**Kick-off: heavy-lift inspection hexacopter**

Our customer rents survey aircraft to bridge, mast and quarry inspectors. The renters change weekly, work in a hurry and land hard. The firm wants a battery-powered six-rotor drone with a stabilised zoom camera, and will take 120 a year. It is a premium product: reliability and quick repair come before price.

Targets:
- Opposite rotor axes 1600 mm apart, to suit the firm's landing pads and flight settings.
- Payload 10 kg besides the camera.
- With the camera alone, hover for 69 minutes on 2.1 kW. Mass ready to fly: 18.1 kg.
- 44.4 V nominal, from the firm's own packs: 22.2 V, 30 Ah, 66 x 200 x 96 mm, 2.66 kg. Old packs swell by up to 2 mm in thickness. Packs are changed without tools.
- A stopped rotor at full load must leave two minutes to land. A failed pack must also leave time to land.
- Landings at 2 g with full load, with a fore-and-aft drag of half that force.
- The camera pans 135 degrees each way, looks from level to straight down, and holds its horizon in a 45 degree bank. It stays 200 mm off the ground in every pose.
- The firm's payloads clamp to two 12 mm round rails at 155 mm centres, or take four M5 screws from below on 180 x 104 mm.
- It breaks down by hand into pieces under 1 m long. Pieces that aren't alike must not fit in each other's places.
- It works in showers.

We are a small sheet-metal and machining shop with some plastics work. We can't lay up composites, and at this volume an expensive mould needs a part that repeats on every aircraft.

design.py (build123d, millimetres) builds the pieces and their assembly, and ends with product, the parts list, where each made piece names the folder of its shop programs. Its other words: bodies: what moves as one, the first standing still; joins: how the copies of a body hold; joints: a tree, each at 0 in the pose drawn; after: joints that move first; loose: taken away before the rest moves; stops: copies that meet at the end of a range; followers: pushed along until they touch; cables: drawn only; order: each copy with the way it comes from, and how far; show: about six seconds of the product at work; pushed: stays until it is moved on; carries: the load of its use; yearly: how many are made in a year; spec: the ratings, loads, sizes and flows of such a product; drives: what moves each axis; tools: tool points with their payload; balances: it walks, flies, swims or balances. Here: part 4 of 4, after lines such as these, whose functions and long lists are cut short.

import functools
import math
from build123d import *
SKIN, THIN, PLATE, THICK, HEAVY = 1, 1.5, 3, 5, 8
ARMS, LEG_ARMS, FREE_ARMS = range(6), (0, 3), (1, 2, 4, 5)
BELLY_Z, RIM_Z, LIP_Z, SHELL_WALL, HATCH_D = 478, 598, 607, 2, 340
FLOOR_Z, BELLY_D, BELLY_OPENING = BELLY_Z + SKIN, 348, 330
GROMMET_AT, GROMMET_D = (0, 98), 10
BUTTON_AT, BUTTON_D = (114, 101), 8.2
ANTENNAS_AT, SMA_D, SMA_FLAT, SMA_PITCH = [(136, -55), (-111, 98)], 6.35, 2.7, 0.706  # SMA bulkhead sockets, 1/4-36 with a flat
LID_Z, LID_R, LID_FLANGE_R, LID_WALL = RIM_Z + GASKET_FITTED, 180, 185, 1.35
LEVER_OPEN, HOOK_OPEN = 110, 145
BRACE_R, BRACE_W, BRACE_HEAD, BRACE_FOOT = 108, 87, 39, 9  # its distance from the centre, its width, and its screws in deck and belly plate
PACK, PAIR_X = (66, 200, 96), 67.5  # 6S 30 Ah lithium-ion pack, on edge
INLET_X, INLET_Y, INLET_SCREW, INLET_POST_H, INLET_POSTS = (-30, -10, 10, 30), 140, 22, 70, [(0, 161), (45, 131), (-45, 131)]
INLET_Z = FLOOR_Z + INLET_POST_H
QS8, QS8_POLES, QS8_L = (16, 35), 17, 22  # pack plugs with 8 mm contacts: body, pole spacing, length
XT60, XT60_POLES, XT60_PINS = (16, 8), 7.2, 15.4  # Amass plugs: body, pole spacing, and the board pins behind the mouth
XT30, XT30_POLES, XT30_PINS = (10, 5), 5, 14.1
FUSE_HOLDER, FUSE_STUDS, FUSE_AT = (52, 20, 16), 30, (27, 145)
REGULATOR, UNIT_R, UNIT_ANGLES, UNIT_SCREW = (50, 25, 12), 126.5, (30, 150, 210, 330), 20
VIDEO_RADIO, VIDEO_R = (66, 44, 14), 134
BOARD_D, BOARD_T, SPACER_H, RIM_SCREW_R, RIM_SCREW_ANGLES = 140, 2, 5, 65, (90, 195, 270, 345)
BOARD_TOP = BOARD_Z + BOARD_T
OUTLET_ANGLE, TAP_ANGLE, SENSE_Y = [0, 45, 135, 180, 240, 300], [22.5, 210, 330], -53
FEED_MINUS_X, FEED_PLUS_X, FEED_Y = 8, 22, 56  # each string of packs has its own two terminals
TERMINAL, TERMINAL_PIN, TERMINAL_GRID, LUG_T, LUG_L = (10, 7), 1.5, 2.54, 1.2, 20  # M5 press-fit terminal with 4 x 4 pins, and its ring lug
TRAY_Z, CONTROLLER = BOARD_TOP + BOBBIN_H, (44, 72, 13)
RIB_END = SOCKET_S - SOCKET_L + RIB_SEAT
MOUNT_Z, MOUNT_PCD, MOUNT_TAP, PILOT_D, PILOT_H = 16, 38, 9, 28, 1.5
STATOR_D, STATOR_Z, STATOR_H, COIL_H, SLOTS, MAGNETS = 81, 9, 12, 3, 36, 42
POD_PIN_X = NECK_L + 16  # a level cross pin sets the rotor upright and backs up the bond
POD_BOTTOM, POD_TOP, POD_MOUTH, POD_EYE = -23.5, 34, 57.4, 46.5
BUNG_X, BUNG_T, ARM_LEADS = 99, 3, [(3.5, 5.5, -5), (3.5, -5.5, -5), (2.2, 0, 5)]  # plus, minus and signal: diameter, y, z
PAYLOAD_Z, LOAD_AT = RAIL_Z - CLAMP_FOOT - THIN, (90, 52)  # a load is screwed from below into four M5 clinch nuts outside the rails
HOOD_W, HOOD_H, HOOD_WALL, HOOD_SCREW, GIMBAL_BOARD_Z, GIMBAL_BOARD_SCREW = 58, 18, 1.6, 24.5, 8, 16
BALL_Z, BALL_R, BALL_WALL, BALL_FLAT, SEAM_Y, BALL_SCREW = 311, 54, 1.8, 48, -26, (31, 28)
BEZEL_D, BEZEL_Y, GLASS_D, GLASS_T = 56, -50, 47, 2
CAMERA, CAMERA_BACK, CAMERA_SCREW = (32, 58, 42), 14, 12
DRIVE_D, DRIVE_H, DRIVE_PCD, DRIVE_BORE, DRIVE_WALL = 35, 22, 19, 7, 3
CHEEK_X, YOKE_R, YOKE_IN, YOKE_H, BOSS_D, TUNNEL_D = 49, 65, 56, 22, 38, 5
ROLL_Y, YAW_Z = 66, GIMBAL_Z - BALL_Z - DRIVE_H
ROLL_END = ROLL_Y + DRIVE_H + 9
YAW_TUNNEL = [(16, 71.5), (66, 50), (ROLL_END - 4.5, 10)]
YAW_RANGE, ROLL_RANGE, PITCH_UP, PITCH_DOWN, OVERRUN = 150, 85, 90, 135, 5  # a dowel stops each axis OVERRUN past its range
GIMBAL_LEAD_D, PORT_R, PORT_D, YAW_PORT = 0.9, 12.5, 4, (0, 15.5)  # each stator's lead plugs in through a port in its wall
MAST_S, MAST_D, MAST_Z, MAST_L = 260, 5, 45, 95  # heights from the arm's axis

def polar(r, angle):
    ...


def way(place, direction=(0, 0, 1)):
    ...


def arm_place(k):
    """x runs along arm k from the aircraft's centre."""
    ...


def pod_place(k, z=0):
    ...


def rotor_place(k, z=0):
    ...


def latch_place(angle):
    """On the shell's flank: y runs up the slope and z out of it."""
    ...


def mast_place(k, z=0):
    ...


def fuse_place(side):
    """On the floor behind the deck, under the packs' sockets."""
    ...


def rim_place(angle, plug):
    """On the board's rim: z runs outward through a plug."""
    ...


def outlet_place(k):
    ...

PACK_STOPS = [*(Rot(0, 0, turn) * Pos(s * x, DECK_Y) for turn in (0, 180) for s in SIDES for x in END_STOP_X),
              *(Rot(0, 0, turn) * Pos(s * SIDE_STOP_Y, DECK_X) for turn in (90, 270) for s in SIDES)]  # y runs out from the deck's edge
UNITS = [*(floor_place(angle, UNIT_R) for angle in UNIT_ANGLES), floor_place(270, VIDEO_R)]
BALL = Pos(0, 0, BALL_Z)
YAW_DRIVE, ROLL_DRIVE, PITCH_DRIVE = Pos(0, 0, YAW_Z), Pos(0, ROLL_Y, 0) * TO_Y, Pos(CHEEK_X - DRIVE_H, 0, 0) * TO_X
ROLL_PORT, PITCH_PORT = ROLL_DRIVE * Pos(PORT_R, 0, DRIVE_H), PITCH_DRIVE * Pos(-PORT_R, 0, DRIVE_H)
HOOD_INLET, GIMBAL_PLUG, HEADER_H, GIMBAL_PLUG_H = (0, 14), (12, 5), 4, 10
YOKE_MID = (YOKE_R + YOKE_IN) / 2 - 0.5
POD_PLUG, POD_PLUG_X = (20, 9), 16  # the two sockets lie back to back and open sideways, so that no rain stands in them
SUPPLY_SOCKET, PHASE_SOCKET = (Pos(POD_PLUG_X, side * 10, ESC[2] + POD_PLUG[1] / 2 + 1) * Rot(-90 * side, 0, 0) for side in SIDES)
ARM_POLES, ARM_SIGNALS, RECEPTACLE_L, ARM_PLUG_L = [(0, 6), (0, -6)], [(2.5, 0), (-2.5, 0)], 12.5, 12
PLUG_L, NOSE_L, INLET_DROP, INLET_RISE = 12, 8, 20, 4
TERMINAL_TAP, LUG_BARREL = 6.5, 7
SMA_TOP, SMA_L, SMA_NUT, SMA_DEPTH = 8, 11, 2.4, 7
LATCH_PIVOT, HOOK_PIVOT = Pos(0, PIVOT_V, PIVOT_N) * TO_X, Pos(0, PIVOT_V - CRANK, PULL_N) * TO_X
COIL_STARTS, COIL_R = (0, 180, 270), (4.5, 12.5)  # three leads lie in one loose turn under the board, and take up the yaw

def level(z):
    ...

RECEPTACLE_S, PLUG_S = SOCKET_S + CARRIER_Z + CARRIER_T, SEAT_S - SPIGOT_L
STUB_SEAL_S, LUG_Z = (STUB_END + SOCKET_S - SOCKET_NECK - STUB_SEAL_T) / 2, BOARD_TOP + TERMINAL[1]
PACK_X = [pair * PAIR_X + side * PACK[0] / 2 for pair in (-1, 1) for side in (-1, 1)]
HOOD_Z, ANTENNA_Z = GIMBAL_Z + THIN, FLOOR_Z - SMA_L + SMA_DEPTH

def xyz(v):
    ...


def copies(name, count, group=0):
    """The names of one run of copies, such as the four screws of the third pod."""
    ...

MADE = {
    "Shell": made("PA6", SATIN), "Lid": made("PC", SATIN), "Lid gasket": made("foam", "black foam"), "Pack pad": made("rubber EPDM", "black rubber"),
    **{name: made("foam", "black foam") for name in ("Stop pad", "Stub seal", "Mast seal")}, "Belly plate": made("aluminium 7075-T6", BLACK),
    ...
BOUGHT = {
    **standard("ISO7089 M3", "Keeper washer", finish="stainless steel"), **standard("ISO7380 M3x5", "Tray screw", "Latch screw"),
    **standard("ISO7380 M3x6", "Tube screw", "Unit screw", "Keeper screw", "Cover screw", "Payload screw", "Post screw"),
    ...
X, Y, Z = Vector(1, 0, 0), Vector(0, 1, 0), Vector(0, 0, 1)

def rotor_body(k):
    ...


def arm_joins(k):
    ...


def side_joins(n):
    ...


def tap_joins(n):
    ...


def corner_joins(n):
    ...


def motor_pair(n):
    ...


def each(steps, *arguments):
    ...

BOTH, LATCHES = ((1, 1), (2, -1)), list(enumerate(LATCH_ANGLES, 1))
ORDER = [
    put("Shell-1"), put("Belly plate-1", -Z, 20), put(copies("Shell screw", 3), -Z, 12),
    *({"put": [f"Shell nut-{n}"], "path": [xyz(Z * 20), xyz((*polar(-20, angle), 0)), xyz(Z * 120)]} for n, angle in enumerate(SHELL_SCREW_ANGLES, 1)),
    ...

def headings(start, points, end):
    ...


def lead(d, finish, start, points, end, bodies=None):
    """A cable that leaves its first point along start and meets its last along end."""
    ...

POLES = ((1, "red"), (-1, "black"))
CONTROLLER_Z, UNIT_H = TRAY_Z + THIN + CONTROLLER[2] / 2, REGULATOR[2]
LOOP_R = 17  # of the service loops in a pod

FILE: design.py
def controller_edge(angle):
    x, y = polar(1, angle)
    reach = min(CONTROLLER[0] / 2 / max(abs(x), 1e-6), CONTROLLER[1] / 2 / max(abs(y), 1e-6))
    return x * reach, y * reach, CONTROLLER_Z


def service_loop(side, lane, z):
    """A third of a turn beside the controller, ending on the plug on one side of it; in the pod's frame."""
    centre = Vector(POD_PLUG_X - LOOP_R, side * (10 + PLUG_L), z)
    return [centre + Vector(polar(LOOP_R + lane, side * angle)) for angle in (128, 96, 64, 32, 0)]


def arm_leads(k):
    aside, arm, pod, flat = polar(BOARD_D / 2 + PLUG_L, OUTLET_ANGLE[k] - 60 * k)[1], arm_place(k), pod_place(k), Rot(0, 0, 60 * k)
    out, across, up, outward = way(arm, X), way(arm, Y), way(arm), way(outlet_place(k))
    plug_z = POD_BOTTOM + THIN + SUPPLY_SOCKET.position.Z

    def to_stub(y, z):
        between_ribs = [flat * Pos(r, share * aside + y, height + z) for r, share, height in ((98, 0.9, 491), (114, 0.35, 495), (132, 0, 501), (155, 0, 511))]
        return [*between_ribs, arm * Pos(RIB_END, y, z - 8), arm * Pos(215, y, z / 2 - 1), arm * Pos(RECEPTACLE_S - RECEPTACLE_L, y, z / 2)]

    def down_the_arm(y, z):
        neck = [(-BUNG_X - 16, y, z), (-POD_PIN_X, y, z), (-62, y, z), (-45 - y / 3, 4 + y, (z + plug_z) / 2)]
        return [*(arm * Pos(PLUG_S + ARM_PLUG_L + x, y, z) for x in (0, 60)), *(pod * Pos(p) for p in neck + service_loop(1, y, plug_z))]

    def from_the_motor(lane):
        start, ahead = Vector(-34 - 0.65 * lane, -9 - 0.76 * lane, MOUNT_Z + STATOR_Z - COIL_H), Vector(polar(1, -50))
        return [pod * Pos(p) for p in (start, start - Z * 10, start - Z * 18 + ahead * 3, start - Z * 24 + ahead * 11, *service_loop(-1, lane, plug_z))]

    return [*(lead(3.5, colour, outward, [outlet_place(k) * Pos(-pole * XT60_POLES / 2, 0, PLUG_L), *to_stub(5.5 * pole, 0)], out) for pole, colour in POLES),
            lead(2.2, "white", outward, [controller_edge(OUTLET_ANGLE[k]), (*polar(76, OUTLET_ANGLE[k]), 502), *to_stub(0, 5)], out),
            *(lead(d, colour, out, down_the_arm(y, z), -across) for (d, y, z), colour in zip(ARM_LEADS, ("red", "black", "white"))),
            *(lead(3, "black", -up, from_the_motor(lane), across) for lane in (-4, 0, 4))]


def pack_leads():
    """In each string the two sockets' far poles meet through the fuse; the outer one's near pole is plus, and the inner one's minus."""
    leads, under, top = [], INLET_Z + PLATE - INLET_DROP, INLET_Z + PLATE + INLET_RISE + QS8_L
    near, far = INLET_Y - QS8_POLES / 2, INLET_Y + QS8_POLES / 2
    for pack_x, x in zip(PACK_X, INLET_X):
        side, outer = math.copysign(1, x), abs(pack_x) > PAIR_X
        colours, start = ("red", "black") if outer else ("black", "red"), 0.75 * pack_x + 2 * side
        for colour, y, z in zip(colours, (near, far), (610, 618)):
            leads.append(lead(6, colour, Y, [(start, PACK[1] / 2, z), ((start + x) / 2, y - 0.15 * (y - PACK[1] / 2), z - 0.2 * (z - top)), (x, y, top)], -Z))
        stud = fuse_place(side) * Pos(side * FUSE_STUDS / (2 if outer else -2), 0, FUSE_HOLDER[2])
        feed_x = side * (FEED_PLUS_X if outer else FEED_MINUS_X)
        leads += [lead(6, "blue", -Z, [(x, far, under), stud], -Z),
                  lead(6, colours[0], -Z, [(x, near, under), (x, near - 7, 518), (feed_x, BRACE_R - 6, 507), (feed_x, FEED_Y + LUG_L, LUG_Z + LUG_BARREL / 2)], -Y)]
    return leads


def avionics_leads():
    payload, command, left, right, video = UNITS
    fc_x, fc_y, (gx, gy), face = CONTROLLER[0] / 2, CONTROLLER[1] / 2, GROMMET_AT, -REGULATOR[1] / 2
    plug_top, sma_top = HOOD_Z + GIMBAL_BOARD_Z + HEADER_H + GIMBAL_PLUG_H, FLOOR_Z + SMA_TOP

    def to_gimbal(dx, dy):
        return [(gx + dx, gy - 18 + dy, 506 + dy), *((gx + dx, gy + y + dy, z) for y, z in ((-3, 497), (0, 485), (0, 473), (-4, 459))), (dx, gy - 28, 448 - dy),
                (dx, HOOD_INLET[1] + 20, 448 - dy), (dx, HOOD_INLET[1] + dy, plug_top)]

    def through_brace(unit, x, y=-3, z=UNIT_H):
        """Up from a unit's top, and inward through the vee in front of it."""
        return [unit * Pos(x, y, z), unit * Pos(x, y - 5, z + 11), unit * Pos(x, y - 18, z + 17), unit * Pos(x, y - 40, 34)]

    leads = []
    for angle, unit, x in zip(TAP_ANGLE, (payload, left, right), (20, 20, -20)):  # on an XT30 plus lies on the other side than on an XT60
        at = rim_place(angle, XT30)
        leads += [lead(1.8, colour, way(at), [at * Pos(pole * XT30_POLES / 2, 0, PLUG_L), unit * Pos(x + 2 * pole, face - 6, 6), unit * Pos(x + 2 * pole, face, 6)], way(unit, Y))
                  for pole, colour in POLES]
    for unit, sx in ((left, -1), (right, 1)):
        leads += [lead(1.5, colour, Z, [*through_brace(unit, sx * 6 + pole), (sx * 40, -26 - sx * pole, 511), (sx * fc_x, -26 - sx * pole, CONTROLLER_Z)], (-sx, 0, 0))
                  for pole, colour in POLES]
    mast, arm, flat, video_top = mast_place(3), arm_place(3), Rot(0, 0, 180), (-13, VIDEO_RADIO[2])
    return leads + [
        lead(2.5, "grey", Z, [*through_brace(command, 0), (-45, 18, 511), (-fc_x, 14, CONTROLLER_Z)], X),
        lead(2, "grey", Z, [(0, SENSE_Y, BOARD_TOP), (0, SENSE_Y, 498), (0, SENSE_Y + 4, 507), (0, -fc_y, CONTROLLER_Z + 1)], Y),
        lead(2.5, "red", Z, [*through_brace(payload, -4), (42, 50, 514), (14, 56, 513), *to_gimbal(1.5, 0)], -Z),
        lead(2.5, "red", Z, [*through_brace(payload, 4), (58, 12, 515), (48, -36, 515.5), *through_brace(video, -8, *video_top)[::-1]], -Z),
        lead(2, "grey", Y, [(-2, fc_y, CONTROLLER_Z), (-2, 60, 508), *to_gimbal(-1, -1.5)], -Z),
        lead(2, "black", Z, [*through_brace(video, 8, *video_top), (-32, -40, 515.5), (-34, 30, 515.5), (-10, 58, 513), *to_gimbal(-1, 1.5)], -Z),
        lead(2, "black", X, [video * Pos(-VIDEO_RADIO[0] / 2, -18, 8), (*polar(120, 295), 487), (*polar(120, 306), 488), right * Pos(28, -4, 16), right * Pos(8, 4, 20),
                             right * Pos(-13, 14, 20), (*ANTENNAS_AT[0], sma_top)], -Z),
        lead(2, "black", Z, [command * Pos(14, 4, UNIT_H), command * Pos(21, 11, UNIT_H + 10), (*ANTENNAS_AT[1], sma_top)], -Z),
        *(lead(1.2, colour, X, [(fc_x, 12 + pole, CONTROLLER_Z), (50, 27 + pole, 509), payload * Pos(-12 - pole, -19, 29), payload * Pos(-23 - pole, 8, 32),
                                (BUTTON_AT[0] - 2 * pole, BUTTON_AT[1], BELLY_Z + 19)], -Z) for pole, colour in POLES),
        lead(2, "black", -way(mast), [mast * level(MAST_Z + MAST_L + 3), mast * level(MAST_Z), mast * level(21), mast * level(12), mast * Pos(-3, -1, 6.5),
                                      arm * Pos(MAST_S - 12, -3.5, 5), arm * Pos(215, -4, 5), arm * Pos(RIB_END, -4, -2), flat * Pos(155, -4, 516), flat * Pos(130, -4, 511),
                                      flat * Pos(90, -5, 509), (-fc_x, 6, CONTROLLER_Z)], X),
    ]


def twin_lead(route, start, end):
    """A power pair and a signal pair that lie side by side along a route of (body, x, y, z) about the ball's centre."""
    points, across, shifts = [(BALL * Pos(*p[1:])).position for p in route], X + Z * 4, []
    for ahead in headings(start, points, end):
        across = (across - ahead * across.dot(ahead)).normalized()
        shifts.append(across * GIMBAL_LEAD_D / 2)
    return [lead(GIMBAL_LEAD_D, colour, start, [p + shift * side for p, shift in zip(points, shifts)], end, [p[0] for p in route]) for side, colour in POLES]


def gimbal_leads():
    """Three leads side by side through the yaw shaft; a loose turn in the hood and under each cap takes up that axis."""
    plate, cavity, coil_z = HOOD_Z - BALL_Z, ROLL_END - 2.5, HOOD_Z - BALL_Z + 4.8
    arc = Edge.make_three_point_arc(*[(0, y, z) for y, z in YAW_TUNNEL])

    def to_roll(start, x):
        y = -0.4 if x else -1.8
        coil = [("frame", *polar(COIL_R[0] + (COIL_R[1] - COIL_R[0]) * turn / 360, start + turn), coil_z) for turn in range(360, 0, -45)]
        shaft = [("frame", *polar(4, start), coil_z - 3), ("frame", x, y, plate - 5), ("yaw", x, y, YAW_Z + 9), ("yaw", x, -1.5, YAW_Z + 3), ("yaw", x, 3.5, YAW_Z - 1.3)]
        return coil + shaft + [("yaw", x, *tuple(arc @ (i / 6))[1:]) for i in range(6)]

    def to_pitch(lane):
        turn = [("yaw", x - 4.8, cavity - 0.3, z - 5.5) for x, z in (polar(4.8 + lane, angle) for angle in (170, 225, 280, 335))]
        shaft = [("yaw", lane, cavity - 1.1, -1.5), ("yaw", lane, cavity - 6, 1), ("roll", lane - 0.8, YOKE_MID + 6, 0)]
        return [("yaw", -1.6 - lane, cavity - 1.8, 9), *turn, *shaft, *(("roll", *polar(YOKE_MID + lane, a), 0) for a in (86, 78, 68, 52, 34, 16))]

    roll_port, pitch_port = tuple(ROLL_PORT.position), tuple(PITCH_PORT.position)
    camera_turn = [("roll", *p) for p in ((59.5, 8, -6), (60, 0, -11.5), (60.5, -6.5, -10), (60.5, -8.5, -4.5), (59, -4, -0.5), (54, 0, 0))]
    routes = [([("frame", *YAW_PORT, plate + GIMBAL_BOARD_Z - 1.6), ("frame", *YAW_PORT, YAW_Z + DRIVE_H)], -Z, -Z),
              (to_roll(0, 1.6) + [("yaw", 2.4, cavity - 1.5, 9), ("yaw", 6.5, cavity + 0.3, 3), ("yaw", PORT_R - 1, cavity - 2, 0.3), ("yaw", *roll_port)], -Y, -Y),
              (to_roll(270, 0) + to_pitch(-0.9) + [("roll", 60.5, 8, 6), ("roll", 57, 1.5, PORT_R - 1), ("roll", *pitch_port)], -X, -X),
              (to_roll(180, -1.6) + to_pitch(0.9) + camera_turn + [("pitch", CHEEK_X - DRIVE_H, 0, 0), ("pitch", CAMERA[0] / 2, 0, 0)], Y, -X)]
    return each(twin_lead, *routes)


def latch_joints(n, angle):
    at, across = latch_place(angle), way(latch_place(angle), X)
    return [{"name": f"latch {n}", "type": "hinge", "on": "frame", "moves": f"lever {n}", "at": xyz(at * LATCH_PIVOT), "axis": xyz(-across), "range": [0, LEVER_OPEN]},
            {"name": f"hook {n}", "type": "hinge", "on": f"lever {n}", "moves": f"hook {n}", "at": xyz(at * HOOK_PIVOT), "axis": xyz(across), "range": [0, HOOK_OPEN]}]


GIMBAL_STOPS = [("yaw", (-YAW_RANGE, YAW_RANGE), "Yaw arm-1"), ("roll", (-ROLL_RANGE, ROLL_RANGE), "Yoke-1"), ("pitch", (-PITCH_UP, PITCH_DOWN), "Ball back-1")]
THRUST, PAYLOAD_KG = 83, 10  # N a rotor at 3,700 rpm, for 3 N m and 39 A; that takes 40 V, so the packs give it to the end of a flight
product = {
    "name": "Heavy-lift inspection hexacopter, 1600 mm wheelbase",
    "yearly": 120,
    "pieces": {**{name: {"folder": name.lower().replace(" ", "_"), **piece} for name, piece in MADE.items()}, **BOUGHT},
    "bodies": {
        "frame": ["Shell-1"], **{f"rotor {k + 1}": rotor_body(k) for k in ARMS},
        "yaw": ["Yaw arm-1", "Gimbal rotor-1", "Gimbal stator-2", "Gimbal cap-1", "Roll stop-1", *copies("Rotor screw", 4), *copies("Stator screw", 4, 1)],
        "roll": ["Yoke-1", "Gimbal rotor-2", "Gimbal stator-3", "Gimbal cap-2", "Gimbal cap-3", "Idler housing-1", "Idler bearing outer-1", "Pitch stop-1",
                 *copies("Rotor screw", 4, 1), *copies("Stator screw", 4, 2)],
        "pitch": ["Ball back-1", "Ball front-1", "Gimbal rotor-3", "Idler bearing inner-1", "Idler axle-1", "Idler insert-1", "Window-1", "Camera-1",
                  *copies("Rotor screw", 4, 2), *copies("Ball screw", 4), *copies("Camera screw", 2)],
        "lid": ["Lid-1", *copies("Keeper", 3), *copies("Keeper washer", 6), *copies("Keeper screw", 6)],
        **{f"{part} {n}": [f"Latch {part}-{n}"] for n, _ in LATCHES for part in ("lever", "hook")},
    },
    # "glue" is epoxy on abraded faces, but polyurethane over primer on the shell, retaining compound at keys, foam tape under flight controller and fuse holders,
    # contact adhesive on foam, the nose mark's own adhesive, and peelable silicone at gimbal caps, neck bungs and window
    # Screws in metal take thread locker; thumb, latch and keeper screws have a nylon patch; latches and keepers are bedded in sealant
    "joins": [*each(arm_joins, *ARMS), *each(side_joins, 1, 2), *each(tap_joins, 1, 2, 3), *each(corner_joins, 1, 2, 3, 4),
              *([pad, "Deck-1", "glue"] for pad in copies("Stop pad", len(PACK_STOPS))),
              ["Belly plate-1", "Shell-1", "glue"], ["Nose mark-1", "Shell-1", "glue"], ["Yaw stop-1", "Gimbal hood-1", "glue"], ["Roll stop-1", "Yaw arm-1", "glue"], ["Pitch stop-1", "Yoke-1", "glue"],
              ["Lid gasket-1", "Shell-1", "glue"], ["Grommet-1", "Belly plate-1", "snap"], ["Flight controller-1", "Tray-1", "glue"],
              ["Mast-1", "Mast foot-1", "glue"], ["Mast seal-1", "Mast foot-1", "glue"], ["Mast seal-2", "Spare foot-1", "glue"],
              ["Mast head-1", "Mast-1", "glue"], ["Satellite receiver-1", "Mast head-1", "glue"], ["Window-1", "Ball front-1", "glue"],
              ["Gimbal cap-1", "Yaw arm-1", "glue"], ["Gimbal cap-2", "Yoke-1", "glue"], ["Gimbal cap-3", "Yoke-1", "glue"],
              ["Gimbal plug-1", "Gimbal board-1", "press"], ["Cable bush-1", "Gimbal plate-1", "glue"], ["Mast liner-1", "Mast foot-1", "glue"],
              ["Idler housing-1", "Yoke-1", "glue"], ["Idler bearing outer-1", "Idler housing-1", "press"],
              ["Idler bearing inner-1", "Idler axle-1", "press"], ["Idler insert-1", "Ball back-1", "press"]],
    "joints": [
        *({"name": f"rotor {k + 1}", "type": "hinge", "on": "frame", "moves": f"rotor {k + 1}", "at": xyz(rotor_place(k)), "axis": xyz(way(arm_place(k)))} for k in ARMS),
        {"name": "yaw", "type": "hinge", "on": "frame", "moves": "yaw", "at": xyz(BALL * YAW_DRIVE), "axis": [0, 0, 1], "range": [-YAW_RANGE, YAW_RANGE]},
        {"name": "roll", "type": "hinge", "on": "yaw", "moves": "roll", "at": xyz(BALL * ROLL_DRIVE), "axis": [0, 1, 0], "range": [-ROLL_RANGE, ROLL_RANGE]},
        {"name": "pitch", "type": "hinge", "on": "roll", "moves": "pitch", "at": xyz(BALL * PITCH_DRIVE), "axis": [1, 0, 0], "range": [-PITCH_UP, PITCH_DOWN]},
        *each(latch_joints, *LATCHES),
        {"name": "lid", "type": "slide", "on": "frame", "moves": "lid", "at": [0, 0, LID_Z], "axis": [0, 0, 1], "range": [0, 80], "loose": True,
         "after": {f"{joint} {n}": angle for n, _ in LATCHES for joint, angle in (("latch", LEVER_OPEN), ("hook", HOOK_OPEN))}},
    ],
    "stops": [*({"joint": joint, "at": end + math.copysign(OVERRUN, end), "between": [piece, f"{joint.capitalize()} stop-1"]} for joint, ends, piece in GIMBAL_STOPS for end in ends),
              *({"joint": f"latch {n}", "at": 0, "between": [f"Latch lever-{n}", f"Latch base-{n}"]} for n, _ in LATCHES)],
    "followers": [{"joint": f"hook {n}", "between": [f"Latch hook-{n}", "Shell-1"], "pushed": True} for n, _ in LATCHES],
    # With 10 kg aboard it takes off at 30.8 kg: a rotor hovers on 50 N and 1.8 N m, and six give 1.65 times the weight. With a rotor out, four hold it
    # on 76 N, 2.7 N m and 35 A each, which their 180 s rating allows for a landing.
    "drives": [*({"joint": f"rotor {k + 1}", "by": [f"Motor stator-{k + 1}", f"Bell-{k + 1}"], "rated": 2, "peak": 3, "speed": 22000, "brake": False} for k in ARMS),
               *({"joint": joint, "by": motor_pair(n), "rated": 0.1, "peak": 0.2, "speed": 100, "brake": False} for n, joint in enumerate(("yaw", "roll", "pitch"), 1))],
    "tools": [{"on": "Window-1", "at": [0, BEZEL_Y, BALL_Z], "payload_kg": 0}, {"on": "Payload plate-1", "at": [0, 0, PAYLOAD_Z], "payload_kg": PAYLOAD_KG}],
    "balances": True,
    "carries": [{"on": copies("Rail", 2), "newtons": 100}],
    # Rails. 44.4 V (50.4 V full), 86 A in hover at 30.8 kg and 235 A peak for seconds: four packs, two in series twice with a 125 A fuse between them, by 110 A
    # anti-spark plugs and 8 AWG leads to the power board's 160 A terminals. Each string has its own shunts and monitor: with one string out the flight
    # controller won't take off, or lands on the other. Three plugged taps with 3 A fuses feed the regulators.
    # 5 V, 5 A, twice: avionics regulators to the flight controller. 12 V, 4 A: payload regulator to the video radio and, by a plug, to the gimbal.
    # Rotors 1 to 6: a 50 A fuse on the board, its outlet, 14 AWG pair, arm plug and supply plug to a 60 A controller set to 40 A, phase plug and three leads
    # to the stator; a signal pair from flight controller outputs 1 to 6. They have no brake or encoder.
    # Gimbal motors with their drivers and encoders: a 12 V pair and a CAN pair each, from the gimbal board. Camera: a 12 V pair and two micro-coax,
    # then coax to the video radio. These leads are threaded before their contacts go into the plugs.
    # Flight controller inputs: satellite receiver, command radio, the board's two currents and its voltage, and the safety button, which cuts all six motor outputs.
    "cables": [*each(arm_leads, *ARMS), *pack_leads(), *avionics_leads(), *gimbal_leads()],
    "order": ORDER,
    "show": [{"move": {**{f"rotor {k + 1}": 720 * step * (-1) ** k for k in ARMS}, **pose}, "seconds": 1.5, "steady": True} for step, pose in enumerate(
        [{"yaw": -80, "pitch": 30}, {"yaw": 80, "roll": 45, "pitch": 90}, {"yaw": 20, "roll": -45, "pitch": -20}, {"yaw": 0, "roll": 0, "pitch": 0}], 1)],
    # This build weighs 20.8 kg and hovers on 2.1 kW: of the packs' 2,660 Wh that leaves 9 % after 69 minutes, or 20 % after 61
    "spec": {"grams": 18100, "volts": 44.4, "watts": 2100, "run_hours": 1.15,
             "loads": [*({"on": f"Motor plate-{k + 1}", "newtons": THRUST, "way": xyz(way(arm_place(k))), "at": xyz(pod_place(k, MOUNT_Z))} for k in (0, 1)),
                       {"on": "Payload plate-1", "newtons": 9.81 * PAYLOAD_KG / 4, "way": [0, 0, -1], "at": [*LOAD_AT, PAYLOAD_Z + THIN]}]},  # at each of four holes
}
